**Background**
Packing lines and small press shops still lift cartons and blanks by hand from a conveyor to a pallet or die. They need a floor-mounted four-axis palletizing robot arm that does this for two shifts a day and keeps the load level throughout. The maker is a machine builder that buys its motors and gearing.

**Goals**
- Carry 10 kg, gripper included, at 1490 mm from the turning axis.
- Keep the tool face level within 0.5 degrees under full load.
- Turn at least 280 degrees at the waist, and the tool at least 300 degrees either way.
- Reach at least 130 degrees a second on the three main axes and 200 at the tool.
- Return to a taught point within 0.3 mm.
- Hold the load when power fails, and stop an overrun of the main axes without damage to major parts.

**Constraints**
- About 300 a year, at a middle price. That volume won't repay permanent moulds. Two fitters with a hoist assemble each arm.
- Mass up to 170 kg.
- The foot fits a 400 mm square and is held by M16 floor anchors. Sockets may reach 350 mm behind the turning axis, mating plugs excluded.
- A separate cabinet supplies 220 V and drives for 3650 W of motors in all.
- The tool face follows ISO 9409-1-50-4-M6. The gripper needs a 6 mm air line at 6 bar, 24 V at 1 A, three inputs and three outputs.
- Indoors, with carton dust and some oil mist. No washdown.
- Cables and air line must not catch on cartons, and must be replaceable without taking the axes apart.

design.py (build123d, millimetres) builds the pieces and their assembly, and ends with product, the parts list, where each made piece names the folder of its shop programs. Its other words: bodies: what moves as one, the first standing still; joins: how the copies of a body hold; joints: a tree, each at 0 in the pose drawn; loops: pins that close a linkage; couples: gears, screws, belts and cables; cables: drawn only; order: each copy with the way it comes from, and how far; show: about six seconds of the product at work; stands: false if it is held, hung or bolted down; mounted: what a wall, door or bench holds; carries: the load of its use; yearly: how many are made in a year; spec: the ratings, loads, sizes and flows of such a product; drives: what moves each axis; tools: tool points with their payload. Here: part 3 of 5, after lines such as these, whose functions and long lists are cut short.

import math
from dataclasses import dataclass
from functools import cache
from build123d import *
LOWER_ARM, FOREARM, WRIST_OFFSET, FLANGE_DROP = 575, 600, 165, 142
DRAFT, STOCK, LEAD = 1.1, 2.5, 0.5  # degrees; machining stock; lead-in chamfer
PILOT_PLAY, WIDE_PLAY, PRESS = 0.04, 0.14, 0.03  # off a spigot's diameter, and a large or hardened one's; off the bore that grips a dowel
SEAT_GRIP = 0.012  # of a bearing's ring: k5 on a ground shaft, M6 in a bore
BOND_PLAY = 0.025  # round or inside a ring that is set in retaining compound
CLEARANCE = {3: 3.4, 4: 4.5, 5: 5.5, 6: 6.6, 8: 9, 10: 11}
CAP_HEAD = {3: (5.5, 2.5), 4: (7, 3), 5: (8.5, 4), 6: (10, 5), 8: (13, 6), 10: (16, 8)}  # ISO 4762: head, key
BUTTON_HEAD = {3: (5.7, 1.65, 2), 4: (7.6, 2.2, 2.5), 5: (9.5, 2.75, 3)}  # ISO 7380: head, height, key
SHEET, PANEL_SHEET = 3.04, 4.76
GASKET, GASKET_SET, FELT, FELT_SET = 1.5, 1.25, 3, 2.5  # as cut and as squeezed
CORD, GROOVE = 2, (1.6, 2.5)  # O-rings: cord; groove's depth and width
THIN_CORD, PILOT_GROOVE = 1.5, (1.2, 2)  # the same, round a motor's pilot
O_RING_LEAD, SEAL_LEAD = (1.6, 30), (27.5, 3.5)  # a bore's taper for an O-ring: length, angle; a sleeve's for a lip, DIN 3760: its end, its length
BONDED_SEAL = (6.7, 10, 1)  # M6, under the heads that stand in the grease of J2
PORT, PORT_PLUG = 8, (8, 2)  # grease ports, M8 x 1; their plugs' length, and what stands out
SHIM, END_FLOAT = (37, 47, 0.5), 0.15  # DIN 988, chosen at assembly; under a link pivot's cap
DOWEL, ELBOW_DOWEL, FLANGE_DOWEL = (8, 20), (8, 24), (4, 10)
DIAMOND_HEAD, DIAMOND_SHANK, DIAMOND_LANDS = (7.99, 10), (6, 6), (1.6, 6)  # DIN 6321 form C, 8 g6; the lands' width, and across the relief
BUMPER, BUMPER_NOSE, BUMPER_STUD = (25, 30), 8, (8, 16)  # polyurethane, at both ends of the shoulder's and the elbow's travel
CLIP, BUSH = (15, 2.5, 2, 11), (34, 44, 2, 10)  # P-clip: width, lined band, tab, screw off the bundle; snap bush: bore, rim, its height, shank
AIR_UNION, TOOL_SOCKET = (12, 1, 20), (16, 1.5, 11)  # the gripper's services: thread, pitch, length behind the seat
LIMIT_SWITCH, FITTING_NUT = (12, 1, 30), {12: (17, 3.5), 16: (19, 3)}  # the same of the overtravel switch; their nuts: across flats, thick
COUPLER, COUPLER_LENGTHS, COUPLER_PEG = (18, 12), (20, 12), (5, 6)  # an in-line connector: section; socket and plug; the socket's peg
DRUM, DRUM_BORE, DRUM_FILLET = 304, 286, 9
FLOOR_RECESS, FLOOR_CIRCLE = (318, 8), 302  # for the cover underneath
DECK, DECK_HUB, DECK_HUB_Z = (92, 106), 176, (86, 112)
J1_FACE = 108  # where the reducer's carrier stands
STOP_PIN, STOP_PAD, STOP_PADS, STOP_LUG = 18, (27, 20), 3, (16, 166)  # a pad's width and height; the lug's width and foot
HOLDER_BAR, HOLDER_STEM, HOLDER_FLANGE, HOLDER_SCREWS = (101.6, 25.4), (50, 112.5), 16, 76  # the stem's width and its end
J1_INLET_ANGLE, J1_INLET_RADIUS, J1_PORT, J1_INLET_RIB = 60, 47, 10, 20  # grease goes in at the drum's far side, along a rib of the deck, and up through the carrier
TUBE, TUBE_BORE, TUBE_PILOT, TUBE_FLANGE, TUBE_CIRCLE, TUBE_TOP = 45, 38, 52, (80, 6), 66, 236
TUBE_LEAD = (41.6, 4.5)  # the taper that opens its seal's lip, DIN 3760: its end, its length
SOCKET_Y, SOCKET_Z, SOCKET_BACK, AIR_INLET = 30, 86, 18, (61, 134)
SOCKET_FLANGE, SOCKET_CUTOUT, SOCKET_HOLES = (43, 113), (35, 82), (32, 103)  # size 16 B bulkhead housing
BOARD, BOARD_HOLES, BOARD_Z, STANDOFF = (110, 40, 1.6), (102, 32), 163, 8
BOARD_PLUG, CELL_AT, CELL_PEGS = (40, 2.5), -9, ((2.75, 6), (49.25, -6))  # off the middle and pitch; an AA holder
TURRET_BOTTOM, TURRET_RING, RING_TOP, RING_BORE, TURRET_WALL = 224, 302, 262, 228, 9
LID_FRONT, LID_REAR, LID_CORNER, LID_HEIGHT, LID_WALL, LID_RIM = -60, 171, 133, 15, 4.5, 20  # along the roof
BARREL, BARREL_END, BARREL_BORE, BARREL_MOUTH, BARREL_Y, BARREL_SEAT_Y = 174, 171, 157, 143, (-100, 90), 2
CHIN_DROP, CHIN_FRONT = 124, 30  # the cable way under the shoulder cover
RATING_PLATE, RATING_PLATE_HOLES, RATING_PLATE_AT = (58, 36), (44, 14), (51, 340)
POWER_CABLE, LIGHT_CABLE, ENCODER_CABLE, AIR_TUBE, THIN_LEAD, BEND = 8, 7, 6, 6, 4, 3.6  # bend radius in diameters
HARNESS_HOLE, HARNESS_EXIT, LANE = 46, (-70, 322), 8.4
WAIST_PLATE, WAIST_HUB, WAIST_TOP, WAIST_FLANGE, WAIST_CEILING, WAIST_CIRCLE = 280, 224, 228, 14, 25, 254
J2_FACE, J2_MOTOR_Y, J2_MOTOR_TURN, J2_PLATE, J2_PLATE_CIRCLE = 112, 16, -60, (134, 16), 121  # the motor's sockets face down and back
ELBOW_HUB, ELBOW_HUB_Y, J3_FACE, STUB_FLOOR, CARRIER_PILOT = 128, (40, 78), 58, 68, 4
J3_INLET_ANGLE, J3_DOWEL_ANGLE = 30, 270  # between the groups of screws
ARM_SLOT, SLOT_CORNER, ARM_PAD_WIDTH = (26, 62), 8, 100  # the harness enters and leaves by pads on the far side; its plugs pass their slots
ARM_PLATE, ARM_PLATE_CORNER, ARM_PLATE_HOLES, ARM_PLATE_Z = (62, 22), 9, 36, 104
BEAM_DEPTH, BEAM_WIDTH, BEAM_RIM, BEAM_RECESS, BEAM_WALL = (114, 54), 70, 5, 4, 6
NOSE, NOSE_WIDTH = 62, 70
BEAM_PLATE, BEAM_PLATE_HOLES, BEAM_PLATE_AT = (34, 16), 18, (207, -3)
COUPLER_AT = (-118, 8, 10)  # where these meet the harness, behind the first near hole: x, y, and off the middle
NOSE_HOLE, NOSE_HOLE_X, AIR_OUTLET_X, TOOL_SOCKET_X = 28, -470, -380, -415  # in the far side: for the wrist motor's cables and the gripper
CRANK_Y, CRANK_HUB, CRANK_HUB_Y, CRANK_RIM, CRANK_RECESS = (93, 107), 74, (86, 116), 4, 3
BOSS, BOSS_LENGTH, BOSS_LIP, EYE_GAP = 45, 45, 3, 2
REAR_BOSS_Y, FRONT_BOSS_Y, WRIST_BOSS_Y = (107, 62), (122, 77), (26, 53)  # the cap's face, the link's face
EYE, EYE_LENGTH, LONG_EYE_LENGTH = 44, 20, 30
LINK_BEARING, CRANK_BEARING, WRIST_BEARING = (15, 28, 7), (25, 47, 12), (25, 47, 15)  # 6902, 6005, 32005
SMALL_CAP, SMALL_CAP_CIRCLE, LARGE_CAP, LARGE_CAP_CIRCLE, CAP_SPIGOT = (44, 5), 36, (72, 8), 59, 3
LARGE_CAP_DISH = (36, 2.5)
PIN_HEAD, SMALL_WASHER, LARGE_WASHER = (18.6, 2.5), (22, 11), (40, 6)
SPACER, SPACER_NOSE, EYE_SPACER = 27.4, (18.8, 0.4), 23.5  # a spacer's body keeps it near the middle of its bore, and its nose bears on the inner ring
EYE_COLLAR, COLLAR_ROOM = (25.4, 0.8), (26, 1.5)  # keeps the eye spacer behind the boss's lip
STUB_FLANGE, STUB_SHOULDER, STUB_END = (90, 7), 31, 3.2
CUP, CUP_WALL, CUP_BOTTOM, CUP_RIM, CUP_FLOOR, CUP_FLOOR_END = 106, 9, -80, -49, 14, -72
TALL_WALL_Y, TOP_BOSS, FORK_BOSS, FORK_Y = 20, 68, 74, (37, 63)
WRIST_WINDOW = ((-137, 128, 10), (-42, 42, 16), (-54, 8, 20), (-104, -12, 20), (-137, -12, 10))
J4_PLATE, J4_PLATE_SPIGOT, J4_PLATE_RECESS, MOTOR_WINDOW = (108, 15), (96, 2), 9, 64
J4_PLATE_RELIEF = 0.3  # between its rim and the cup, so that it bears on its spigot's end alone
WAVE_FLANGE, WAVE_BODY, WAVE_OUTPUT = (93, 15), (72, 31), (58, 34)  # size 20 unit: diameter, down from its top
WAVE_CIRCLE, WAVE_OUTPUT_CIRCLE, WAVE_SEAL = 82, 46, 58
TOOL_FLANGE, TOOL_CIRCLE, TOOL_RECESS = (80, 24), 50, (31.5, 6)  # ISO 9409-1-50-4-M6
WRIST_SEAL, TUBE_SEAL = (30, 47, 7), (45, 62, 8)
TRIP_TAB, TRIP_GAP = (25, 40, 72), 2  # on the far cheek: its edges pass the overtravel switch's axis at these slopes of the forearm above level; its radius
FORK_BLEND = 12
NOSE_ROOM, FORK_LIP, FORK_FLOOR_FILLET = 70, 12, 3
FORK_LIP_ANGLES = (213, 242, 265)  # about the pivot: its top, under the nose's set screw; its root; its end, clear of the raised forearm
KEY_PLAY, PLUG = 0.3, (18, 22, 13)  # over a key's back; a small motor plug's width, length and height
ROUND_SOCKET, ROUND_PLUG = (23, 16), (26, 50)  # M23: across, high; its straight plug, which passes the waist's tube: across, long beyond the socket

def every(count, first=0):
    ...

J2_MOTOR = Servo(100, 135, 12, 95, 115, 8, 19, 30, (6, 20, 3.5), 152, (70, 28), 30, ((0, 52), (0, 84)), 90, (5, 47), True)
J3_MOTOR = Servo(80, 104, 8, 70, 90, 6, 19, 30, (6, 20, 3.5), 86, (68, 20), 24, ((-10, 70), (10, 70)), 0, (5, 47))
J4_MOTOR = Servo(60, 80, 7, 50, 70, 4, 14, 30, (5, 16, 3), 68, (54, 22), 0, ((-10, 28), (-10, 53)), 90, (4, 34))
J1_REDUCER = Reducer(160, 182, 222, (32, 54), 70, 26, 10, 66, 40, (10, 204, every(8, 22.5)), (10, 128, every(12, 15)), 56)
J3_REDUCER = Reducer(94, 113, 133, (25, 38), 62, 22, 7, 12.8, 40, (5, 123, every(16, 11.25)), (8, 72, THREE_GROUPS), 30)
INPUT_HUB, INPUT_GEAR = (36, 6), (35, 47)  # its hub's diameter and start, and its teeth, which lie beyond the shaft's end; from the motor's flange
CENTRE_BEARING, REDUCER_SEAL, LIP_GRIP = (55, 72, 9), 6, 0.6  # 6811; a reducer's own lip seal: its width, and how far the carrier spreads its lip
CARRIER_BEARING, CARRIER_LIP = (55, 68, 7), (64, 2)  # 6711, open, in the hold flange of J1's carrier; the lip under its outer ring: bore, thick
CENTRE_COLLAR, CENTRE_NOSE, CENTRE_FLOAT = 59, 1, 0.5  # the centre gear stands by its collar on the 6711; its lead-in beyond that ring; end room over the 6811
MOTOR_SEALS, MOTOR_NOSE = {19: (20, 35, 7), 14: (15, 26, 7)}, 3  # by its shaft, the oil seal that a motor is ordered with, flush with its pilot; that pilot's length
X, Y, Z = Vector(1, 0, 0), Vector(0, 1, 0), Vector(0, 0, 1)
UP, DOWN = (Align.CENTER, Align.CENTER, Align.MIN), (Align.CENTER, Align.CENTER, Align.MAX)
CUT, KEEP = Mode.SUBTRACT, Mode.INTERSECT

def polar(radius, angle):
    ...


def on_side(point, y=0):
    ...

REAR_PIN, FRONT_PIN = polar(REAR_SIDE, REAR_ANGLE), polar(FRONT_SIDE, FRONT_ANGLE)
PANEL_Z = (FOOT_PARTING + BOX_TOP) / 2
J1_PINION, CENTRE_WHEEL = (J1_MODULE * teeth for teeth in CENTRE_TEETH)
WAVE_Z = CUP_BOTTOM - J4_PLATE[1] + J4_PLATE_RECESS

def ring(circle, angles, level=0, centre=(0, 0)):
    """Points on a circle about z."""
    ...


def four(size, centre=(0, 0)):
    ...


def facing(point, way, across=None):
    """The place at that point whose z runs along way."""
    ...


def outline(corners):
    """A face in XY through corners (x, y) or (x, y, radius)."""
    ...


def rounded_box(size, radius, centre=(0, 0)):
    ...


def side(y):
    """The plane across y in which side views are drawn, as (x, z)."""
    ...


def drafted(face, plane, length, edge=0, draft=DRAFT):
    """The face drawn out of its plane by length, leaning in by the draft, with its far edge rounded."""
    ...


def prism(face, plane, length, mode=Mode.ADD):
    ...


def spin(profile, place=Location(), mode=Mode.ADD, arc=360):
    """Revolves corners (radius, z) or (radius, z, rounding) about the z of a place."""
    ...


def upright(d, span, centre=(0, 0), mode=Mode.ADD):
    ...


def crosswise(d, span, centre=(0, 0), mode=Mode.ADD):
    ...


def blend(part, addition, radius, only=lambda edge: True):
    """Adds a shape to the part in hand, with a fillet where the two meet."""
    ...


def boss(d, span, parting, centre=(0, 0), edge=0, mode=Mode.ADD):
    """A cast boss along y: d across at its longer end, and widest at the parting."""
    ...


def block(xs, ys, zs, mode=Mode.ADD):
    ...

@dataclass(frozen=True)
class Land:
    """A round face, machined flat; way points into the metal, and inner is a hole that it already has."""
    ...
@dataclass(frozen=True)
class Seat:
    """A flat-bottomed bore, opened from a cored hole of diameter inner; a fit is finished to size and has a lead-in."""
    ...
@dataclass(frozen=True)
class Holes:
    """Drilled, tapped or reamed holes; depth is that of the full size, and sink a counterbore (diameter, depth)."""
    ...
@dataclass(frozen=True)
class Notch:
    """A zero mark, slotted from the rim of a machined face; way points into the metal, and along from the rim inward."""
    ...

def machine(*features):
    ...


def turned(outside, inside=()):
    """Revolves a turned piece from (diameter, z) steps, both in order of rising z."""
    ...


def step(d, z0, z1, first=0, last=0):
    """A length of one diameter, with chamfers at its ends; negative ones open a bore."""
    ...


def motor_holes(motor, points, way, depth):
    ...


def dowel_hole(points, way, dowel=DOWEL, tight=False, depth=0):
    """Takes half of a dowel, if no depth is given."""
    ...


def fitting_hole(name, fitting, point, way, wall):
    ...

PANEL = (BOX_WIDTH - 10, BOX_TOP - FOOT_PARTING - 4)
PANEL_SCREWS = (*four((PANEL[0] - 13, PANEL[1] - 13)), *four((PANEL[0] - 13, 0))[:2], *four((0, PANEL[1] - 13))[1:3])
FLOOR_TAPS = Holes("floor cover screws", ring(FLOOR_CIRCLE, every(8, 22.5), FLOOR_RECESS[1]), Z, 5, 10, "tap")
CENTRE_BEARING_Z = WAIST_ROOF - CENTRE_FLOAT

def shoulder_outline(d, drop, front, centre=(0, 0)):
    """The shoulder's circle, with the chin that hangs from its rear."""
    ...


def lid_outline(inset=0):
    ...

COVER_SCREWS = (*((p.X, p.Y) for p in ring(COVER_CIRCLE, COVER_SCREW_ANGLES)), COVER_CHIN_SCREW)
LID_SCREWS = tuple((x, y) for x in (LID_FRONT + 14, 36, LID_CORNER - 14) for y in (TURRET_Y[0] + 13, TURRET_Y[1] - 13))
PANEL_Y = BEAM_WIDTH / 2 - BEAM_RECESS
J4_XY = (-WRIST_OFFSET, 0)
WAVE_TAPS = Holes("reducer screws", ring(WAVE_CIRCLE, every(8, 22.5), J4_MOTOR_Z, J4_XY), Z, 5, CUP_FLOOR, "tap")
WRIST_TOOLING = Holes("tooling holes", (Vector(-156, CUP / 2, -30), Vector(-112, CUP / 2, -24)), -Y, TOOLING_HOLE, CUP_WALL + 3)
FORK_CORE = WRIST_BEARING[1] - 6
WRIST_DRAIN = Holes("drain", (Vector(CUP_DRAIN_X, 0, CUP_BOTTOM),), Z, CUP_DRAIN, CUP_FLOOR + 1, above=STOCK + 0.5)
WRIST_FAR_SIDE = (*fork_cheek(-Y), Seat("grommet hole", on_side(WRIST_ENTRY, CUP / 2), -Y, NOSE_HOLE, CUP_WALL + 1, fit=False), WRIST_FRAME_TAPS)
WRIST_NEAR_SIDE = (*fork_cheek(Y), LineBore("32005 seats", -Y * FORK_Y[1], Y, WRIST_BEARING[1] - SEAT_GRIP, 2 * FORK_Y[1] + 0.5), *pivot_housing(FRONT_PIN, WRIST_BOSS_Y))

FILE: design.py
WRIST_UNDERSIDE = (Land("cup underside", Vector(*J4_XY, CUP_BOTTOM), Z, J4_PLATE[0] + 3, MOTOR_WINDOW), Seat("plate pilot", Vector(*J4_XY, CUP_BOTTOM), Z, J4_PLATE_SPIGOT[0], J4_PLATE_SPIGOT[1], MOTOR_WINDOW), WAVE_TAPS, WRIST_DRAIN)


def cup_plan(inset):
    r = CUP / 2 - inset
    return outline([(-WRIST_OFFSET - r, -r, r), (60, -r), (60, r), (-WRIST_OFFSET - r, r, r)])


def trip_tab(over=0):
    """Its side view; the switch lies toward the elbow, and so sinks as the forearm rises."""
    first, last, radius = TRIP_TAB
    return outline([(0, 2 * over), (*polar(radius + over, 2 * over - first), 3), (*polar(radius + over, -last - 2 * over), 6), polar(FORK_BOSS / 2 - 4 + over, -last - 30 - 8 * over)])


def fork_floor():
    """Its side view, carried on past the keel."""
    (top, root, end), outer = FORK_LIP_ANGLES, NOSE_ROOM / 2 + FORK_LIP
    return outline([(CUP_FLOOR_END, CUP_BOTTOM + CUP_FLOOR), (*polar(outer, root), 8), (*polar(outer, top), 4), (0, 0), polar(CUP, end), (CUP_FLOOR_END, -CUP)]) - disc(NOSE_ROOM)


@cache
def wrist_skin():
    front, bottom, r = -WRIST_OFFSET - CUP / 2 - 3, CUP_BOTTOM - STOCK - 0.4, FORK_BOSS / 2
    keel = [(front, bottom), (-WRIST_OFFSET + 78, bottom, 90), polar(r, 300)]
    tall = outline([*keel, polar(r, 45), (FRONT_PIN[0] + 23, FRONT_PIN[1] + 12), (FRONT_PIN[0] - 28, FRONT_PIN[1] + 8), (front, FRONT_PIN[1] - 42, 80)])
    low = outline([*keel, polar(r - 1, 122), (-WRIST_OFFSET + 28, CUP_RIM + 1, 25), (front, CUP_RIM + 1)])
    with BuildPart() as skin:
        add(drafted(tall, side(0), -CUP / 2 - 1))
        add(drafted(low, side(0), CUP / 2 + 1))
        prism(cup_plan(0), Plane.XY.offset(-200), 500, KEEP)
        boss(FORK_BOSS - 1, (-FORK_Y[1] - STOCK, FORK_Y[1] + STOCK), 0)
        add(drafted(trip_tab(), side(0), -FORK_Y[0] - CUP_WALL))
        blend(skin, boss(TOP_BOSS, (0, WRIST_BOSS_Y[1]), 0, FRONT_PIN, 1.5, mode=Mode.PRIVATE), 3)
    return skin.part


@cache
def wrist_room():
    """The open cup and fork, the window in the far wall, and the hole that the motor comes up through."""
    front, shelf, cheek, wall = -WRIST_OFFSET - CUP, WRIST_BOSS_Y[0] + 6, FORK_BOSS / 2 - 5, CUP / 2 - CUP_WALL
    with BuildPart() as room:
        prism(cup_plan(CUP_WALL), Plane.XY.offset(CUP_BOTTOM - 10), 300)
        block((front, CUP_FLOOR_END), (-CUP, CUP), (CUP_BOTTOM - 20, CUP_BOTTOM + CUP_FLOOR), CUT)
        prism(fork_floor(), side(CUP), 2 * CUP, CUT)
        fillet([edge for face in room.faces().filter_by(Axis.Y) for edge in face.edges() if CUP_FLOOR_END < edge.center().X < 0 and CUP_BOTTOM < edge.center().Z < 0], FORK_FLOOR_FILLET)
        prism(outline([(-CUP, CUP_RIM), (TALL_WALL_Y, CUP_RIM, 18), (TALL_WALL_Y, 210), (-CUP, 210)]), Plane.YZ.offset(front), CUP)
        prism(outline(WRIST_WINDOW), side(CUP / 2), CUP_WALL + 1)
        prism(rounded_box((MOTOR_WINDOW, MOTOR_WINDOW), 6, J4_XY), Plane.XY.offset(CUP_BOTTOM - 10), 2 * CUP_FLOOR)
        spin([(0, WRIST_BOSS_Y[0] - STOCK), (BOSS / 2 + 1, WRIST_BOSS_Y[0] - STOCK), (BOSS / 2 + 1.5, shelf - 2), (TOP_BOSS / 2 + 2, shelf), (TOP_BOSS / 2 + 2, CUP), (0, CUP)], facing(on_side(FRONT_PIN), Y), CUT)
        prism(trip_tab(2), side(FORK_Y[0]), FORK_Y[0] + 1)
        prism(trip_tab(2), side(FORK_Y[0]), -CUP, CUT)
        for way in (-Y, Y):
            spin([(0, FORK_Y[0]), (cheek, FORK_Y[0]), (cheek + FORK_BLEND / 2, wall, FORK_BLEND), (cheek + 2 * FORK_BLEND, wall + 0.5), (cheek + 2 * FORK_BLEND, CUP), (0, CUP)], facing(Vector(), way), CUT)
        crosswise(FORK_CORE, (-FORK_Y[1] - STOCK, FORK_Y[1] + STOCK))
    return room.part


def make_wrist_bracket():
    with BuildPart() as bracket:
        add(wrist_skin())
        add(wrist_room(), mode=CUT)
        machine(WRIST_TOOLING, *WRIST_FAR_SIDE, *WRIST_NEAR_SIDE, *WRIST_UNDERSIDE)
    return bracket.part


# ================================================================ turned pieces: steps of (diameter, z) outside and inside, and their holes
def groove(d, root, z, width):
    return ((d + 1, z), (root, z), (root, z + width), (d + 1, z + width))


def o_ring_groove(d, z):
    return groove(d, d - 2 * GROOVE[0], z, GROOVE[1])


def through(name, points, d, length, sink=()):
    """Clearance holes for screws of thread d, from the face z = 0."""
    return Holes(name, points, Z, CLEARANCE[d], length + 0.5, sink=sink)


TUBE_Z = DECK_HUB_Z[0] - TUBE_FLANGE[1]
TUBE_GROOVE_Z, J2_PLATE_GROOVE_Z = 16, 9
TUBE_OUTSIDE = (*step(TUBE_FLANGE[0], 0, TUBE_FLANGE[1], LEAD, LEAD), *step(TUBE_PILOT - PILOT_PLAY, TUBE_FLANGE[1], J1_FACE - TUBE_Z - 1, 0, LEAD),
                *step(TUBE, J1_FACE - TUBE_Z - 1, TUBE_TOP - TUBE_Z - TUBE_LEAD[1]), (TUBE_LEAD[0], TUBE_TOP - TUBE_Z))
TUBE_INSIDE = step(TUBE_BORE, 0, TUBE_TOP - TUBE_Z, -1.5, -LEAD)
TUBE_HOLES = through("flange screws", ring(TUBE_CIRCLE, every(4, 45)), 5, TUBE_FLANGE[1])

STOP_PIN_OUTSIDE = step(STOP_PIN + PRESS, 0, HOLDER_BAR[1] + STOP_PADS * STOP_PAD[1], 1, 1.5)

J2_PLATE_OUTSIDE = step(J2_PLATE[0] - PILOT_PLAY, 0, J2_PLATE[1], 1, LEAD)
J2_PLATE_INSIDE = (*step(J2_MOTOR.pilot + 2 * PILOT_GROOVE[1], 0, PILOT_GROOVE[0]), *step(J2_MOTOR.pilot, PILOT_GROOVE[0], J2_PLATE[1], -0.3, -LEAD))
J2_PLATE_HOLES = through("plate screws", ring(J2_PLATE_CIRCLE, every(4)), 6, J2_PLATE[1])
J2_MOTOR_TAPS = motor_holes(J2_MOTOR, ring, Z, 11)

J4_PLATE_TOP = J4_PLATE[1] + J4_PLATE_SPIGOT[1]
J4_PLATE_RIM = J4_PLATE[1] - J4_PLATE_RELIEF
J4_PLATE_OUTSIDE = (*step(J4_PLATE[0], 0, J4_PLATE_RIM, 1, LEAD), *step(J4_PLATE_SPIGOT[0] - PILOT_PLAY, J4_PLATE_RIM, J4_PLATE_TOP, 0, LEAD))
J4_PLATE_INSIDE = (*step(WAVE_FLANGE[0], 0, J4_PLATE_RECESS, -LEAD), *step(J4_MOTOR.pilot, J4_PLATE_RECESS, J4_PLATE_TOP - PILOT_GROOVE[0], 0, -0.3),
                   *step(J4_MOTOR.pilot + 2 * PILOT_GROOVE[1], J4_PLATE_TOP - PILOT_GROOVE[0], J4_PLATE_TOP))
J4_PLATE_HOLES = Holes("reducer screws", ring(WAVE_CIRCLE, every(8, 22.5), J4_PLATE_TOP), -Z, CLEARANCE[5], J4_PLATE_TOP - J4_PLATE_RECESS + 0.5)
J4_MOTOR_TAPS = motor_holes(J4_MOTOR, lambda d, a: ring(d, a, J4_PLATE_TOP), -Z, J4_PLATE_TOP - J4_PLATE_RECESS + 1.5)
J4_PLATE_NOTCH = Notch("zero mark", Y * J4_PLATE[0] / 2, Z, -Y)

FLANGE_SEAT = FLANGE_DROP + WAVE_Z - WAVE_OUTPUT[1]  # from the tool's face to the reducer's
FLANGE_OUTSIDE = step(TOOL_FLANGE[0], 0, TOOL_FLANGE[1], 1, 1)
FLANGE_INSIDE = (*step(TOOL_RECESS[0], 0, TOOL_RECESS[1], -LEAD), *step(22, TOOL_RECESS[1], FLANGE_SEAT), *step(WAVE_OUTPUT[0], FLANGE_SEAT, TOOL_FLANGE[1], 0, -LEAD))
FLANGE_HOLES = through("output screws", ring(WAVE_OUTPUT_CIRCLE, every(8, 22.5)), 5, FLANGE_SEAT, (9.5, 9))
TOOL_TAPS = Holes("tool screws", ring(TOOL_CIRCLE, every(4, 45)), Z, 6, 12, "tap")
TOOL_DOWEL = Holes("tool dowel", ring(TOOL_CIRCLE, (0,)), Z, 6, 8, "ream")
FLANGE_DOWEL_HOLE = dowel_hole(ring(WAVE_OUTPUT_CIRCLE, (180,), FLANGE_SEAT), -Z, FLANGE_DOWEL, True)
FLANGE_NOTCH = Notch("zero mark", Vector(0, TOOL_FLANGE[0] / 2, TOOL_FLANGE[1]), -Z, -Y)

SMALL_CAP_END, LARGE_CAP_END = SMALL_CAP[1] + CAP_SPIGOT - END_FLOAT, LARGE_CAP[1] + CAP_SPIGOT - SHIM[2]
SMALL_CAP_OUTSIDE = (*step(SMALL_CAP[0], 0, SMALL_CAP[1], 0.8), *step(LINK_BEARING[1] - PILOT_PLAY, SMALL_CAP[1], SMALL_CAP_END, 0, 0.3))
SMALL_CAP_INSIDE = ((0, SMALL_CAP[1] - 0.5), *step(LINK_BEARING[1] - 4, SMALL_CAP[1] - 0.5, SMALL_CAP_END))
SMALL_CAP_HOLES = through("cap screws", ring(SMALL_CAP_CIRCLE, every(4)), 3, SMALL_CAP[1], (6, 2))

LARGE_CAP_OUTSIDE = (*step(LARGE_CAP[0], 0, LARGE_CAP[1], 1), *step(WRIST_BEARING[1] - PILOT_PLAY, LARGE_CAP[1], LARGE_CAP_END, 0, 0.3))
LARGE_CAP_WEB = (LARGE_CAP_DISH[1], LARGE_CAP[1] - 1)
LARGE_CAP_INSIDE = (*step(LARGE_CAP_DISH[0], 0, LARGE_CAP_WEB[0], -LEAD), *step(PORT, *LARGE_CAP_WEB), *step(WRIST_BEARING[1] - 6, LARGE_CAP_WEB[1], LARGE_CAP_END))
LARGE_CAP_HOLES = through("cap screws", ring(LARGE_CAP_CIRCLE, every(4)), 5, LARGE_CAP[1], (9.5, 5))
JACK_TAPS = Holes("jacking holes", ring(LARGE_CAP_CIRCLE - 4, (45, 225)), Z, 4, LARGE_CAP[1] + 1.5, "tap")

STUB_SEAT = CRANK_HUB_Y[0] + BOSS_LIP - STUB_FLOOR
STUB_CLIP = STUB_SEAT + 2 * CRANK_BEARING[2]
CIRCLIP = (23.9, 1.2, 1.3)  # DIN 471 25: groove, ring, groove's width
STUB_OUTSIDE = (*step(STUB_FLANGE[0] - WIDE_PLAY, 0, STUB_FLANGE[1], LEAD, LEAD), *step(STUB_SHOULDER, STUB_FLANGE[1], STUB_SEAT), *step(CRANK_BEARING[0] + SEAT_GRIP, STUB_SEAT, STUB_CLIP + STUB_END, 0, LEAD))
STUB_HOLES = through("carrier screws", ring(*J3_REDUCER.output_screws[1:]), 8, STUB_FLANGE[1])
STUB_DOWEL_HOLE = Holes("dowel", ring(J3_REDUCER.output_screws[1], (-J3_DOWEL_ANGLE,)), Z, ELBOW_DOWEL[0] + 0.2, STUB_FLANGE[1] + 0.5)
STUB_RELIEF = Holes("room for the grease plug", (Z * (STUB_CLIP + STUB_END),), -Z, 13, 5)

WRIST_SHAFT = 2 * (FORK_Y[1] - CAP_SPIGOT)
WRIST_SHAFT_OUTSIDE = step(WRIST_BEARING[0] + SEAT_GRIP, 0, WRIST_SHAFT, 1, 1)
WRIST_SHAFT_PULLERS = (Holes("puller thread", (Vector(),), Z, 12, 16, "tap"), Holes("puller thread", (Z * WRIST_SHAFT,), -Z, 12, 16, "tap"))
SEAL_SLEEVE = WRIST_SHAFT / 2 - WRIST_BEARING[2] - NOSE_WIDTH / 2
WRIST_BOSS = WRIST_BOSS_Y[1] - WRIST_BOSS_Y[0]


def pin_steps(boss_length, eye_length):
    """A link pin from its head, and the thread in its other end."""
    end = PIN_HEAD[1] + boss_length - CAP_SPIGOT + EYE_GAP + eye_length - 0.5
    return (*step(PIN_HEAD[0], 0, PIN_HEAD[1], LEAD), *step(LINK_BEARING[0] + SEAT_GRIP, PIN_HEAD[1], end, 0, 0.8)), Holes("end screw", (Z * end,), -Z, 8, 18, "tap")


def ring_steps(d, bore, length):
    return step(d, 0, length, 0.2, 0.2), step(bore, 0, length, -0.2, -0.2)


def spacer_steps(length):
    d, nose = SPACER_NOSE
    return (*step(d, 0, nose, 0.15), *step(SPACER, nose, length - nose, 0.3, 0.3), *step(d, length - nose, length, 0, 0.15)), step(SPACER_BORE, 0, length, -0.4, -0.4)


def eye_spacer_steps(length):
    (d, nose), (collar, thick) = SPACER_NOSE, EYE_COLLAR
    return (*step(d, 0, nose, 0.15), *step(collar, nose, nose + thick, 0.1, 0.1), *step(EYE_SPACER, nose + thick, length, 0, 0.2)), step(SPACER_BORE, 0, length, -0.4, -0.2)


def washer_steps(size, dish):
    return step(size[0], 0, size[1], 0.8, 0.3), (*step(dish[0], 0, dish[1], -0.3), *step(CLEARANCE[8], dish[1], size[1]))


def between_bearings(boss_length):
    return boss_length - CAP_SPIGOT - BOSS_LIP - 2 * LINK_BEARING[2]


REAR_PIN_STEPS, FRONT_PIN_STEPS, WRIST_PIN_STEPS = pin_steps(BOSS_LENGTH, EYE_LENGTH), pin_steps(BOSS_LENGTH, LONG_EYE_LENGTH), pin_steps(WRIST_BOSS, EYE_LENGTH)
SPACER_BORE = LINK_BEARING[0] + 0.1
LONG_SPACER_STEPS, SHORT_SPACER_STEPS = spacer_steps(between_bearings(BOSS_LENGTH)), spacer_steps(between_bearings(WRIST_BOSS))
EYE_SPACER_STEPS = eye_spacer_steps(BOSS_LIP + EYE_GAP)
SEAL_SLEEVE_STEPS = (*step(WRIST_SEAL[0], 0, SEAL_SLEEVE - SEAL_LEAD[1], 0.2), (SEAL_LEAD[0], SEAL_SLEEVE)), step(WRIST_BEARING[0] + 0.1, 0, SEAL_SLEEVE, -0.2, -0.2)  # it goes in taper first
SMALL_WASHER_DISH, LARGE_WASHER_DISH = (14, 8), (24, 3)
SMALL_WASHER_STEPS, LARGE_WASHER_STEPS = washer_steps(SMALL_WASHER, SMALL_WASHER_DISH), washer_steps(LARGE_WASHER, LARGE_WASHER_DISH)


@cache
def turned_piece(outside, inside=(), cut=()):
    with BuildPart() as piece:
        turned(outside, inside)
        if cut:
            spin([(d / 2, z) for d, z in cut], mode=CUT)
    return piece.part


def drilled_piece(blank, *holes):
    with BuildPart() as piece:
        add(blank)
        machine(*holes)
    return piece.part


TUBE_GROOVE = o_ring_groove(TUBE_PILOT, TUBE_GROOVE_Z)
J2_PLATE_GROOVE = o_ring_groove(J2_PLATE[0], J2_PLATE_GROOVE_Z)
STUB_GROOVE = groove(CRANK_BEARING[0], CIRCLIP[0], STUB_CLIP, CIRCLIP[2])


def make_cable_tube():
    return drilled_piece(turned_piece(TUBE_OUTSIDE, TUBE_INSIDE, TUBE_GROOVE), TUBE_HOLES)


def make_stop_pin():
    return turned_piece(STOP_PIN_OUTSIDE)


def make_j2_motor_plate():
    return drilled_piece(turned_piece(J2_PLATE_OUTSIDE, J2_PLATE_INSIDE, J2_PLATE_GROOVE), J2_PLATE_HOLES, J2_MOTOR_TAPS)


def make_j4_motor_plate():
    return drilled_piece(turned_piece(J4_PLATE_OUTSIDE, J4_PLATE_INSIDE), J4_PLATE_HOLES, J4_MOTOR_TAPS, J4_PLATE_NOTCH)


def make_tool_flange():
    return drilled_piece(turned_piece(FLANGE_OUTSIDE, FLANGE_INSIDE), FLANGE_HOLES, TOOL_TAPS, TOOL_DOWEL, FLANGE_DOWEL_HOLE, FLANGE_NOTCH)


@cache
def make_small_cap():
    return drilled_piece(turned_piece(SMALL_CAP_OUTSIDE, ((0, 0), *SMALL_CAP_INSIDE)), SMALL_CAP_HOLES)


@cache
def make_large_cap():
    return drilled_piece(turned_piece(LARGE_CAP_OUTSIDE, LARGE_CAP_INSIDE), LARGE_CAP_HOLES, JACK_TAPS)


def make_crank_stub():
    return drilled_piece(turned_piece(STUB_OUTSIDE, (), STUB_GROOVE), STUB_HOLES, STUB_DOWEL_HOLE, STUB_RELIEF)


def make_wrist_shaft():
    return drilled_piece(turned_piece(WRIST_SHAFT_OUTSIDE), *WRIST_SHAFT_PULLERS)


@cache
def make_rear_pin():
    return drilled_piece(turned_piece(REAR_PIN_STEPS[0]), REAR_PIN_STEPS[1])


def make_front_pin():
    return drilled_piece(turned_piece(FRONT_PIN_STEPS[0]), FRONT_PIN_STEPS[1])


def make_wrist_pin():
    return drilled_piece(turned_piece(WRIST_PIN_STEPS[0]), WRIST_PIN_STEPS[1])


def make_long_spacer():
    return turned_piece(*LONG_SPACER_STEPS)


def make_short_spacer():
    return turned_piece(*SHORT_SPACER_STEPS)


def make_eye_spacer():
    return turned_piece(*EYE_SPACER_STEPS)


def make_seal_sleeve():
    return turned_piece(*SEAL_SLEEVE_STEPS)


def make_small_washer():
    return turned_piece(*SMALL_WASHER_STEPS)


def make_large_washer():
    return turned_piece(*LARGE_WASHER_STEPS)


# ================================================================ sheet pieces and the board, flat on XY
SOCKET_CENTRES = tuple((y, SOCKET_Z - PANEL_Z) for y in (-SOCKET_Y, SOCKET_Y))
SOCKET_TAPS = Holes("socket screws", tuple(Vector(*p, PANEL_SHEET) for centre in SOCKET_CENTRES for p in four(SOCKET_HOLES, centre)), -Z, 4, PANEL_SHEET + 1.5, "tap")
STANDOFF_TAPS = Holes("stand-offs", tuple(Vector(*p, PANEL_SHEET) for p in four(BOARD_HOLES, (0, BOARD_Z - PANEL_Z))), -Z, 3, PANEL_SHEET + 1.2, "tap")
EARTH_TAP = Holes("earth screw", (Vector(-58, -10, PANEL_SHEET),), -Z, 5, PANEL_SHEET + 1.8, "tap")
AIR_INLET_TAP = fitting_hole("air union", AIR_UNION, Vector(AIR_INLET[0], AIR_INLET[1] - PANEL_Z, PANEL_SHEET), -Z, PANEL_SHEET)
FLOOR_SCREWS = tuple((p.X, p.Y) for p in FLOOR_TAPS.points)
RATING_SCREWS, ARM_PLATE_SCREWS, BEAM_PLATE_SCREWS = four(RATING_PLATE_HOLES), four((ARM_PLATE_HOLES, 0))[:2], four((0, BEAM_PLATE_HOLES))[1:3]


def disc(d):
    return Face(Wire.make_circle(d / 2))


def flat_piece(shape, thickness, hole, points, *windows):
    with BuildPart() as piece:
        with BuildSketch():
            add(shape)
            for window in windows:
                add(window, mode=CUT)
            with Locations(*points):
                Circle(hole / 2, mode=CUT)
        extrude(amount=thickness)
    return piece.part


def panel_blank():
    return flat_piece(rounded_box(PANEL, 5), PANEL_SHEET, CLEARANCE[5], PANEL_SCREWS, *(rounded_box(SOCKET_CUTOUT, 1.5, centre) for centre in SOCKET_CENTRES))


def make_connector_panel():
    return drilled_piece(panel_blank(), SOCKET_TAPS, STANDOFF_TAPS, EARTH_TAP, AIR_INLET_TAP)


def make_panel_gasket():
    return flat_piece(rounded_box(PANEL, 5), GASKET, CLEARANCE[5], PANEL_SCREWS, rounded_box((PANEL[0] - 28, PANEL[1] - 28), 8))


def make_floor_cover():
    return flat_piece(disc(FLOOR_RECESS[0] - 2), SHEET, CLEARANCE[5], FLOOR_SCREWS)


def make_floor_gasket():
    return flat_piece(disc(FLOOR_RECESS[0] - 2), GASKET, CLEARANCE[5], FLOOR_SCREWS, disc(DRUM_BORE))


def make_dust_seal():
    return flat_piece(disc(TURRET_RING - 1), FELT, DRUM_BORE + 1, [(0, 0)])


def make_lid_gasket():
    return flat_piece(lid_outline(1), GASKET, CLEARANCE[5], LID_SCREWS, lid_outline(LID_RIM - 2))


def make_cover_gasket():
    return flat_piece(shoulder_outline(BARREL - 1, CHIN_DROP - 0.5, CHIN_FRONT), GASKET, CLEARANCE[5], COVER_SCREWS, shoulder_outline(BARREL_MOUTH, CHIN_DROP - 9, CHIN_FRONT + 10))


def make_rating_plate():
    return flat_piece(rounded_box(RATING_PLATE, 3), SHEET, CLEARANCE[3], RATING_SCREWS)


def make_arm_plate():
    return flat_piece(rounded_box((ARM_PLATE[0] - 2, ARM_PLATE[1] - 2), ARM_PLATE_CORNER), SHEET, CLEARANCE[3], ARM_PLATE_SCREWS)


def make_forearm_plate():
    return flat_piece(rounded_box(BEAM_PLATE[::-1], BEAM_PLATE[1] / 2), SHEET, CLEARANCE[3], BEAM_PLATE_SCREWS)


def make_battery_board():
    return flat_piece(rounded_box(BOARD[:2], 0), BOARD[2], 3.2, four(BOARD_HOLES), *(Pos(CELL_AT + x, y) * disc(2.6) for x, y in CELL_PEGS))


# ================================================================ bought: servo motors, each a unit of housing, stator, rotor, oil seal and encoder, some with a brake
def motor_rooms(m):
    """Where the stator's room and the brake's room begin and end, and the journal's diameter."""
    return (-m.flange - 2, -m.body + 8 + m.brake), (-m.body + 4 + m.brake, -m.body + 6), m.shaft + 1


def motor_plug_places(m):
    """The mouths of the power and the encoder socket; a small plug's cable leaves along y, and a round one's along z."""
    heights = (m.frame / 2 + ROUND_SOCKET[1] * m.round_socket, m.frame / 2)
    return [facing(Vector(x, y, -back), X, Y) * Rot(0, 0, m.leads) for x, (y, back) in zip(heights, m.plugs)]


def plug_nose(half=5):
    """A plug's keyed nose, 4 long under z = 0."""
    prism(outline([(-half, -half), (half, -half), (half, 2), (2, half), (-half, half)]), Plane.XY, -4)


@cache
def make_motor_plug():
    with BuildPart() as plug:
        Box(*PLUG, align=UP)
        chamfer(plug.edges().group_by(Axis.Z)[-1], 1.5)
        plug_nose(5 + PRESS / 2)
    return plug.part


@cache
def make_round_plug():
    (d, length), nut = ROUND_PLUG, ROUND_SOCKET[1] - 4
    with BuildPart() as plug:
        turned((*step(d, -nut, 6, 1, 1), *step(d - 3, 6, length - 12, 0, 1), *step(d - 7, length - 12, length, 0, 2)))
        upright(ROUND_SOCKET[0] + 0.1, (-nut, 0), mode=CUT)
        plug_nose(5 + PRESS / 2)
    return plug.part


def seal_place(m):
    """The oil seal's lip faces the grease."""
    return Pos(0, 0, MOTOR_NOSE - MOTOR_SEALS[m.shaft][2])

def make_motor_housing(m):
    stator, brake, journal = motor_rooms(m)
    flute = m.circle / 2 / math.sqrt(2) - CAP_HEAD[m.screw][0] / 2 - 1  # the corners are fluted for the screws and their key
    with BuildPart(mode=Mode.PRIVATE) as nose:
        plug_nose()
    with BuildPart() as housing:
        Box(m.frame, m.frame, m.body, align=DOWN)
        Cylinder(m.corners / 2, m.body, align=DOWN, mode=KEEP)
        prism(rounded_box((m.cap[0], m.cap[0]), m.cap[0] / 6), Plane.XY.offset(-m.body), -m.cap[1])
        chamfer(housing.edges().group_by(Axis.Z)[0], 2.5)
        for x, y in four((2 * flute + 40, 2 * flute + 40)):
            prism(rounded_box((40, 40), 5, (x, y)), Plane.XY.offset(-m.flange), -m.body - m.cap[1], CUT)
        if m is J3_MOTOR:
            block((-14, 14), (0, m.frame / 2 + 9), (-m.body + 2, -m.body + 24))  # the box over the brake's leads
        if m.round_socket:
            with Locations(motor_plug_places(m)[0]):
                Cylinder(ROUND_SOCKET[0] / 2, ROUND_SOCKET[1], align=DOWN)
        upright(m.pilot - PILOT_PLAY, (0, MOTOR_NOSE))
        upright(m.frame - 12, stator, mode=CUT)
        if m.brake:
            upright(m.frame - 16, brake, mode=CUT)
        upright(m.cap[0] - 8, (-m.body, -m.body - m.cap[1] + 4), mode=CUT)
        upright(journal + 0.06, (-m.body, MOTOR_NOSE), mode=CUT)
        upright(MOTOR_SEALS[m.shaft][1], (seal_place(m).position.Z, MOTOR_NOSE), mode=CUT)
        machine(Holes("flange screws", ring(m.circle, every(4, 45)), -Z, CLEARANCE[m.screw], m.flange))
        with Locations(*motor_plug_places(m)):
            add(nose.part, mode=CUT)
    return housing.part


def make_motor_stator(m):
    (front, back), _, _ = motor_rooms(m)
    outer, bore = m.frame / 2 - 6, m.frame / 4 + 0.5
    with BuildPart() as stator:  # laminations between two end windings
        spin([(bore + 2, front - 1, 2), (outer - 3, front - 1, 2), (outer - 3, front - 9), (outer, front - 9), (outer, back + 9), (outer - 3, back + 9),
              (outer - 3, back + 1, 2), (bore + 2, back + 1, 2), (bore + 2, back + 9), (bore, back + 9), (bore, front - 9), (bore + 2, front - 9)])
    return stator.part


def key_place(m):
    return facing(Vector(m.shaft / 2 - m.key[2], 0, m.shaft_length - 2 - m.key[1] / 2), X, Z)


def make_motor_rotor(m):
    (front, back), _, journal = motor_rooms(m)
    with BuildPart() as rotor:
        turned((*step(journal, -m.body - 1, back + 0.05), *step(journal + 6, back + 0.05, back + 9), *step(m.frame / 2, back + 9, front - 9),
                *step(journal + 6, front - 9, front - 0.05), *step(journal, front - 0.05, MOTOR_NOSE + 1), *step(m.shaft, MOTOR_NOSE + 1, m.shaft_length, 0, LEAD)))
        prism(rounded_box(m.key[1::-1], m.key[0] / 2), Plane(key_place(m)), m.key[0], CUT)
        upright(m.end_screw[0], (m.shaft_length - 14, m.shaft_length), mode=CUT)
    return rotor.part


def make_motor_brake(m):
    _, (front, back), journal = motor_rooms(m)
    with BuildPart() as brake:  # magnet, armature and friction disc
        turned((*step(m.frame - 16, back, front - 9), *step(m.frame - 24, front - 9, front - 5), *step(m.frame - 18, front - 5, front - 1)), step(journal + 0.2, back, front - 1))
    return brake.part


def make_motor_encoder(m):
    with BuildPart() as encoder:
        turned((*step(m.cap[0] - 12, -m.body - 12, -m.body - 10), *step(m.cap[0] - 22, -m.body - 10, -m.body)))
        upright(m.shaft + 2, (-m.body - 2, -m.body), mode=CUT)
    return encoder.part


@cache
def make_key(width, length):
    with BuildPart() as key:
        with BuildSketch():
            SlotOverall(length, width)
        extrude(amount=width)
    return key.part


def keyed_bore(m, z0):
    """The bore and keyway of what sits on a motor's shaft, and the seat of the screw in its end."""
    upright(m.shaft, (z0, m.shaft_length), mode=CUT)
    block((0, m.shaft / 2 - m.key[2] + m.key[0] + KEY_PLAY), (-m.key[0] / 2, m.key[0] / 2), (z0, m.shaft_length), CUT)
    upright(CLEARANCE[m.end_screw[0]], (0, 60), mode=CUT)
    upright(CAP_HEAD[m.end_screw[0]][0] + 1, (m.end_screw[1], 60), mode=CUT)


# ================================================================ bought: reducers; teeth, lobes and pins are not drawn
def reducer_levels(r):
    """How far behind the output face the two discs, the hold flange and the spur gears begin."""
    return [r.plate + 1 + k * (r.disc + 1) for k in range(4)]


CARRIER_BEARING_Z = J1_FACE + reducer_levels(J1_REDUCER)[2] + CARRIER_LIP[1]


def crank_circle(r):
    return r.sun + r.planet


def output_seal(r):
    """The middle of the O-ring in the output face: between the grease in the bore and the screws."""
    thread, circle, _ = r.output_screws
    return circle - CLEARANCE[thread] - 9


def reducer_seal(r):
    return r.output - 10, r.output, REDUCER_SEAL


def face_groove(d):
    spin(list(four((GROOVE[1], 2 * GROOVE[0]), (d / 2, 0))), mode=CUT)


def case_groove_z(r):
    return -r.flange_at[1] - 7


def make_reducer_case(r):
    thread, circle, angles = r.case_screws
    hold = reducer_levels(r)[2]
    with BuildPart() as case:
        turned((*step(r.body - PILOT_PLAY, -r.length, -r.flange_at[1], LEAD), *step(r.flange, -r.flange_at[1], -r.flange_at[0], LEAD, LEAD), *step(r.body - 1, -r.flange_at[0], -8, 0, LEAD)),
               (*step(r.output, -r.length, -hold, -LEAD), *step(r.output - 6, -hold, -r.plate), *step(r.output, -r.plate, -8)))
        machine(Holes("case screws", ring(circle, angles, -r.flange_at[0]), -Z, CLEARANCE[thread], r.flange_at[1] - r.flange_at[0]))
        spin([(d / 2, z) for d, z in o_ring_groove(r.body, case_groove_z(r))], mode=CUT)
    return case.part


def make_reducer_carrier(r):
    thread, circle, angles = r.output_screws
    hold, gears = reducer_levels(r)[2:]
    journal, cranks = reducer_seal(r)[0], crank_circle(r)
    with BuildPart() as carrier:
        turned((*step(r.output - 2, 1 - gears, 2 - gears), *step(journal, 2 - gears, -hold)))
        turned((*step(journal, -r.plate, -9), *step(r.output - 2, -9, -7.5), *step(r.output, -7.5, 0, 0, LEAD)))
        for p in ring(cranks, every(3, 30)):
            upright(r.disc * 1.8, (-hold, -r.plate), (p.X, p.Y))
        for p in ring(cranks, every(3, 90)):
            upright(r.disc * 1.4 + 0.06, (-gears, 2 - r.plate), (p.X, p.Y), CUT)
        upright(r.bore, (-r.length, 0), mode=CUT)
        for p in ring(circle, angles):
            upright(thread, (3 - r.plate, 0), (p.X, p.Y), CUT)
        face_groove(output_seal(r))
        upright(DOWEL[0], (-DOWEL[1] / 2 - 1, 0), polar(circle / 2, 0 if r is J1_REDUCER else 90), CUT)
        if r is J1_REDUCER:
            upright(PORT, (-r.plate, 0), polar(J1_INLET_RADIUS, -J1_INLET_ANGLE), CUT)
            upright(CARRIER_LIP[0], (-gears, -hold), mode=CUT)
            machine(Seat("6711 seat", Z * (1 - gears), Z, CARRIER_BEARING[1] - SEAT_GRIP, gears - 1 - hold - CARRIER_LIP[1]))
    return carrier.part


@cache
def make_cycloid_disc(r):
    cranks = crank_circle(r)
    with BuildPart() as disc:
        turned(step(r.output - 7, -r.disc, 0), step(r.bore + 1, -r.disc, 0))
        for first, d in ((30, r.disc * 1.8 + 2), (90, r.disc * 1.4 + 0.06)):
            for p in ring(cranks, every(3, first)):
                upright(d, (-r.disc, 0), (p.X, p.Y), CUT)
    return disc.part


@cache
def make_crankshaft(r):
    gears = reducer_levels(r)[3]
    return turned_piece((*step(r.planet - 1, 1 - gears - r.disc, 0.95 - gears, LEAD), *step(r.disc * 1.4, 0.95 - gears, 1.95 - r.plate)))


@cache
def make_main_bearing(r):
    return turned_piece(*ring_steps(r.output, r.output - 9.94, r.disc - 1.05))


def make_input_gear(m, d):
    with BuildPart() as gear:
        turned((*step(*INPUT_HUB, INPUT_GEAR[0], LEAD, LEAD), *step(d, *INPUT_GEAR, 0, LEAD)))
        keyed_bore(m, 0)
    return gear.part


def make_centre_gear():
    """It runs in two ball bearings, one on each side of its teeth. The reducer comes with the lower one pressed in under its spur gears;
    the gear's journal slides into that on retaining compound, so that no press force goes through the balls."""
    r, shoulder, lip = J1_REDUCER, J1_FACE - CENTRE_BEARING_Z, J1_FACE - CARRIER_BEARING_Z
    top, collar, end = shoulder - CENTRE_BEARING[2], lip - CARRIER_BEARING[2], lip + CENTRE_NOSE
    wheel, sun = [J1_FACE - WAIST_TOP + z for z in (INPUT_GEAR[0] + 1, INPUT_GEAR[1])], 0.95 - reducer_levels(r)[3]
    return turned_piece((*step(CENTRE_BEARING[0], top, shoulder, LEAD), *step(CENTRE_BEARING[0] + 5, shoulder, wheel[0]), *step(CENTRE_WHEEL - 1, *wheel, LEAD, LEAD),
                         *step(r.sun, wheel[1], sun), *step(CENTRE_COLLAR, sun, collar), *step(CARRIER_BEARING[0] - BOND_PLAY, collar, end, 0, CENTRE_NOSE)),
                        step(TUBE + 3, top, end, 0, -LEAD))


def make_wave_case():
    """The circular spline, housing and the outer ring of the crossed-roller bearing."""
    with BuildPart() as case:
        turned((*step(WAVE_BODY[0], -WAVE_BODY[1], -WAVE_FLANGE[1], LEAD), *step(WAVE_FLANGE[0] - PILOT_PLAY, -WAVE_FLANGE[1], 0, LEAD, LEAD)),
               (*step(WAVE_OUTPUT[0] + 0.06, -WAVE_BODY[1], -28), (WAVE_OUTPUT[0] + 6.1, -25), (WAVE_OUTPUT[0] + 0.06, -22), *step(WAVE_OUTPUT[0] + 0.06, -20, -12), *step(51, -12, 0)))
        machine(WAVE_CASE_HOLES)
        face_groove(WAVE_SEAL)
    return case.part


def make_wave_output():
    """The flexspline's cup on the bearing's inner ring."""
    with BuildPart() as output:
        turned((*step(WAVE_OUTPUT[0] - PILOT_PLAY, -WAVE_OUTPUT[1], -28, LEAD), (WAVE_OUTPUT[0] + 5.96, -25), (WAVE_OUTPUT[0] - PILOT_PLAY, -22), *step(50.6, -22, -1)))
        upright(49, (-21, 0), mode=CUT)
        upright(26, (2.5 - WAVE_OUTPUT[1], 0), mode=CUT)
        for p in FLANGE_HOLES.points:
            upright(5, (-WAVE_OUTPUT[1], 9 - WAVE_OUTPUT[1]), (p.X, p.Y), CUT)
        upright(FLANGE_DOWEL[0], (-WAVE_OUTPUT[1], FLANGE_DOWEL[1] / 2 + 1 - WAVE_OUTPUT[1]), (-WAVE_OUTPUT_CIRCLE / 2, 0), CUT)
    return output.part


def make_wave_generator():
    """Drawn from the motor's flange."""
    with BuildPart() as generator:
        turned((*step(24, 6, 10), *step(48.8, 10, 19, LEAD, LEAD), *step(24, 19, J4_MOTOR.shaft_length + 4)))
        keyed_bore(J4_MOTOR, 0)
    return generator.part


WAVE_CASE_HOLES = Holes("case screws", ring(WAVE_CIRCLE, every(8, 22.5), -WAVE_FLANGE[1]), Z, CLEARANCE[5], WAVE_FLANGE[1], sink=(9.2, 5.5))


# ================================================================ bought: standard parts
def hex_socket(across, top, depth):
    hexagon(across, (top - depth, top), CUT)


@cache
def make_screw(standard, d, length):
    with BuildPart() as screw:
        if standard == "ISO4762":
            (head, key), height = CAP_HEAD[d], d
            turned((*step(d, -length, 0, min(0.12 * d, 0.6)), *step(head, 0, height, 0, d / 10)))
        else:
            head, height, key = BUTTON_HEAD[d]
            spin([(0, -length), (d / 2 - 0.12 * d, -length), (d / 2, 0.12 * d - length), (d / 2, 0), (head / 2, 0), (head / 2, 0.15 * height), (head * 0.4, height * 0.8, d / 2), (head / 5, height), (0, height)])
        hex_socket(key, height, height * 0.55)
    return screw.part


def hexagon(across, span, mode=Mode.ADD):
    prism(outline([polar(across / math.sqrt(3), a) for a in every(6)]), Plane.XY.offset(span[0]), span[1] - span[0], mode)


def make_clip_nut():
    with BuildPart() as nut:
        turned(step(11.55, 0, 5.2, 0.7, 0.7), step(6, 0, 5.2))
        hexagon(10, (0, 5.2), KEEP)
    return nut.part


def make_set_screw(d, length):
    with BuildPart() as screw:
        turned(step(d, -length, 0, 0.6))
        hex_socket(d / 2, 0, d / 2)
    return screw.part


@cache
def make_screw_plug(d):
    with BuildPart() as plug:  # DIN 906; its thread's taper is left out
        turned(step(d, -PORT_PLUG[0], 0, 0.7, LEAD))
        hex_socket(d / 2, 0, PORT_PLUG[0] / 2)
    return plug.part


def make_dowel(d, length):
    return turned_piece(step(d, 0, length, d / 10, d / 10))


def make_diamond_pin():
    """Its round shank is pressed in up to the head, which is relieved along x, and bears along y only."""
    (d, height), (shank, length), (land, across) = DIAMOND_HEAD, DIAMOND_SHANK, DIAMOND_LANDS
    with BuildPart() as pin:
        turned(step(d, 0, height, 0, d / 10))
        flank = ((land / 2, -d / 2), (across / 2, 0), (land / 2, d / 2))
        prism(outline([*flank, *((-x, -y) for x, y in flank)]), Plane.XY, height, KEEP)
        turned(step(shank, -length, 0, LEAD))
    return pin.part


def ball_track(size):
    return size[0] + 0.32 * (size[1] - size[0])


def make_inner_ring(size):
    return turned_piece(step(ball_track(size), 0, size[2]), step(size[0], 0, size[2]))


def make_outer_ring(size):
    """With its balls and seals."""
    bore = ball_track(size) + 0.1
    return turned_piece(step(size[1], 0, size[2], 0.3, 0.3), (*step(size[1] - 4.2, 0, 0.3), *step(bore, 0.3, size[2] - 0.3), *step(size[1] - 4.2, size[2] - 0.3, size[2])))


def make_taper_cup():
    return turned_piece(step(WRIST_BEARING[1], 0, 11.5, 0.4), ((37.5, 0), (44.1, 11.5)))


def make_taper_cone():
    """With its rollers and cage."""
    return turned_piece(((31, 0.6), (31, 1.5), (38.3, 1.5), (44.2, 11.9), (36, 13), (36, WRIST_BEARING[2])), step(WRIST_BEARING[0], 0.6, WRIST_BEARING[2]))


@cache
def make_shaft_seal(size, grip=0):
    r, h, w = size[0] / 2, (size[1] - size[0]) / 2, size[2]
    case = [(0.93, 0), (1, 0.1), (1, 0.9), (0.93, 1), (0.76, 1), (0.72, 0.95), (0.72, 0.28)]
    lip = [(0.3, 0.28), (0.25, 0.42), (0.4, 0.6), (0.36, 0.88), (0.3, 0.95), (0.23, 0.95), (-grip / w, 0.72), (0.2, 0.28), (0.22, 0)]
    with BuildPart() as seal:
        spin([(r + a * h, b * w) for a, b in case] + [(r + a * w, b * w) for a, b in lip])
    return seal.part


def make_o_ring(bore, cord):
    with BuildPart() as o_ring:
        Torus((bore + cord) / 2, cord / 2)
    return o_ring.part


def make_shim():
    return turned_piece(step(SHIM[1] - 0.2, 0, SHIM[2]), step(SHIM[0], 0, SHIM[2]))


def make_bonded_seal():
    """Its steel ring and the rubber lip inside it are drawn as one, as tightened"""
    bore, d, thick = BONDED_SEAL
    return turned_piece(step(d, 0, thick), step(bore, 0, thick))


def make_circlip():
    groove, thick, _ = CIRCLIP
    with BuildPart() as clip:
        with BuildSketch():
            with Locations((0, 0.6)):
                Circle(groove / 2 + 2.4)
            with Locations((0, -groove / 2 - 1)):
                Rectangle(12.2, 6)
            Circle(groove / 2, mode=CUT)
            Rectangle(4.2, groove, align=(Align.CENTER, Align.MAX), mode=CUT)
            with Locations((-4.1, -13.7), (4.1, -13.7)):
                Circle(1, mode=CUT)
        extrude(amount=thick)
    return clip.part


def make_bumper():
    with BuildPart() as bumper:
        turned((*step(BUMPER_STUD[0], -BUMPER_STUD[1], 0, 0.7), *step(BUMPER[0], 0, BUMPER[1])))
        fillet(bumper.edges().group_by(Axis.Z)[-1], BUMPER_NOSE)
    return bumper.part


def make_tube_bush():
    bore, rim, height, shank = BUSH
    return turned_piece((*step(TUBE_BORE + PRESS, -shank, 0, 0.8), *step(rim, 0, height, 0, LEAD)), step(bore, -shank, height, -LEAD, -1.5))


def clip_loop(d):
    """The middle of the bundle in a P-clip whose screw stands on the origin."""
    return -d / 2 - CLIP[3], d / 2 + CLIP[1]


def make_p_clip(d):
    """With its rubber lining; the bundle runs along y."""
    width, band, tab, _ = CLIP
    centre, across = clip_loop(d), (-width / 2, width / 2)
    with BuildPart() as clip:
        crosswise(d + 2 * band, across, centre)
        block((centre[0], 0), across, (0, tab))
        upright(width, (0, tab))
        crosswise(d, across, centre, CUT)
        upright(CLEARANCE[6], (0, tab), mode=CUT)
    return clip.part


TOOL_SOCKET_FRONT = BEAM_WALL + 2 * FITTING_NUT[TOOL_SOCKET[0]][1]


def make_air_union():
    d, _, length = AIR_UNION
    with BuildPart() as union:
        turned((*step(d - 2, -length, 6 - length), *step(d, 6 - length, 0, LEAD), *step(d - 1, 0, 12)))
        hexagon(14, (0, 4))
        upright(AIR_TUBE, (-length, 12), mode=CUT)
    return union.part


def make_tool_socket():
    """Fitted from behind a wall that stands on z = 0."""
    d, _, length = TOOL_SOCKET
    with BuildPart() as socket:
        turned((*step(d - 2, -length, 0, 1), *step(d, 0, TOOL_SOCKET_FRONT, 0, 0.8)))
        hexagon(d + 2, (-3, 0))
        spin(list(four((1.8, 18), (5.1, TOOL_SOCKET_FRONT))), mode=CUT)
        with Locations((0, 0, TOOL_SOCKET_FRONT)), PolarLocations(2.75, 7):
            Cylinder(0.5, 8, align=DOWN, mode=CUT)
    return socket.part


def make_limit_switch():
    """Its sensing face lies on z = 0."""
    d, _, length = LIMIT_SWITCH
    return turned_piece((*step(d - 4, -length, 4 - length, 1), *step(d, 4 - length, 0, LEAD, 0.3)))


@cache
def make_fitting_nut(d):
    across, thick = FITTING_NUT[d]
    with BuildPart() as nut:
        turned(step(across * 1.15, 0, thick, 0.6, 0.6), step(d, 0, thick))
        hexagon(across, (0, thick), KEEP)
    return nut.part


@cache
def make_harness_coupler():
    """The socket of an in-line connector, with its mouth on z = 0, on a stand-off along y that is pegged in a wall."""
    (peg, length), wall = COUPLER_PEG, PANEL_Y - BEAM_WALL - COUPLER_AT[1]
    with BuildPart(mode=Mode.PRIVATE) as nose:
        plug_nose()
    with BuildPart() as socket:
        Box(*COUPLER, COUPLER_LENGTHS[0], align=DOWN)
        chamfer(socket.edges().filter_by(Axis.Z), 0.5)
        add(nose.part, mode=CUT)
        spin([(d / 2, z) for d, z in ((0, COUPLER[1] / 2), *step(peg + 4, COUPLER[1] / 2, wall), *step(peg + 4 * PRESS, wall, wall + length, 0, 0.8), (0, wall + length))], facing(Z * -peg, Y))
    return socket.part


@cache
def make_lead_coupler():
    with BuildPart() as plug:
        Box(*COUPLER, COUPLER_LENGTHS[1], align=UP)
        chamfer(plug.edges().filter_by(Axis.Z), 0.5)
        plug_nose(5 + PRESS / 2)
    return plug.part


@cache
def make_standoff():
    with BuildPart() as standoff:
        turned((*step(3, -4, -0.75, 0.3), *step(2.35, -0.75, 0), *step(6.5, 0, STANDOFF, 0.44, 0.44)))
        prism(outline([polar(5.5 / math.sqrt(3), a) for a in every(6, 30)]), Plane.XY.offset(-6), STANDOFF + 6, KEEP)
        upright(3, (STANDOFF - 6, STANDOFF), mode=CUT)
    return standoff.part


def make_ring_terminal():
    with BuildPart() as terminal:
        upright(9.5, (0, 0.8))
        block((-2, 2), (-16, 0), (0, 0.8))
        block((-2, 2), (-16, -8), (0, 4))
        upright(5.3, (0, 1), mode=CUT)
    return terminal.part


def make_toothed_washer():
    with BuildPart() as washer:
        upright(10, (0, 0.6))
        upright(5.3, (0, 0.6), mode=CUT)
        with PolarLocations(5, 12):
            Box(2.4, 0.5, 2, mode=CUT)
    return washer.part


# Each cable's size, and its lane in the base's clip and the waist's tube; then in the turret's clip, in a round grommet, and where the arm's cables lie abreast
HARNESS = {
    "J1 power": (POWER_CABLE, (1.6, -2.1)), "J1 encoder": (ENCODER_CABLE, (7.2, -5.3)), "J2 power": (POWER_CABLE, (5.6, 5.6)), "J2 encoder": (ENCODER_CABLE, (8.9, 0)),
    "J4 power": (LIGHT_CABLE, (-8.4, 0.7)), "J3 power": (LIGHT_CABLE, (-0.7, 8.4)), "air": (AIR_TUBE, (-7.3, -5.1)), "tool": (ENCODER_CABLE, (-2.9, -8.5)),
    "J3 encoder": (ENCODER_CABLE, (-2.8, 2.8)), "J4 encoder": (ENCODER_CABLE, (2.7, -8.5)), "earth": (THIN_LEAD, (-4.1, -1.9)), "limit": (THIN_LEAD, (-7, 7)),
}
CLIP_LANES = {"J1 power": (0, -4), "J1 encoder": (5, 0), "J2 power": (0, 4), "J2 encoder": (-5, 0)}
AROUND = {name: polar(10, angle) for name, angle in zip(("J4 power", "air", "tool", "J4 encoder", "J3 encoder", "limit", "J3 power"), every(7, 270))}
ABREAST = {name: (0, (k - 2) * LANE) for k, name in enumerate(("air", "tool", "J3 encoder", "J4 encoder", "J4 power", "J3 power"))} | {"limit": (-3, -3 * LANE), "earth": (3, -3 * LANE)}
WRIST_LANES = {"J4 power": (0, -7), "J4 encoder": (0, 7)}
OPENINGS = {"round": ((HARNESS_HOLE,) * 2, HARNESS_HOLE / 2), "slot": (ARM_SLOT, SLOT_CORNER), "nose": ((NOSE_HOLE,) * 2, NOSE_HOLE / 2)}  # size, corner


def opening(kind, over=0):
    size, corner = OPENINGS[kind]
    return rounded_box((size[0] + over, size[1] + over), corner + over / 2)
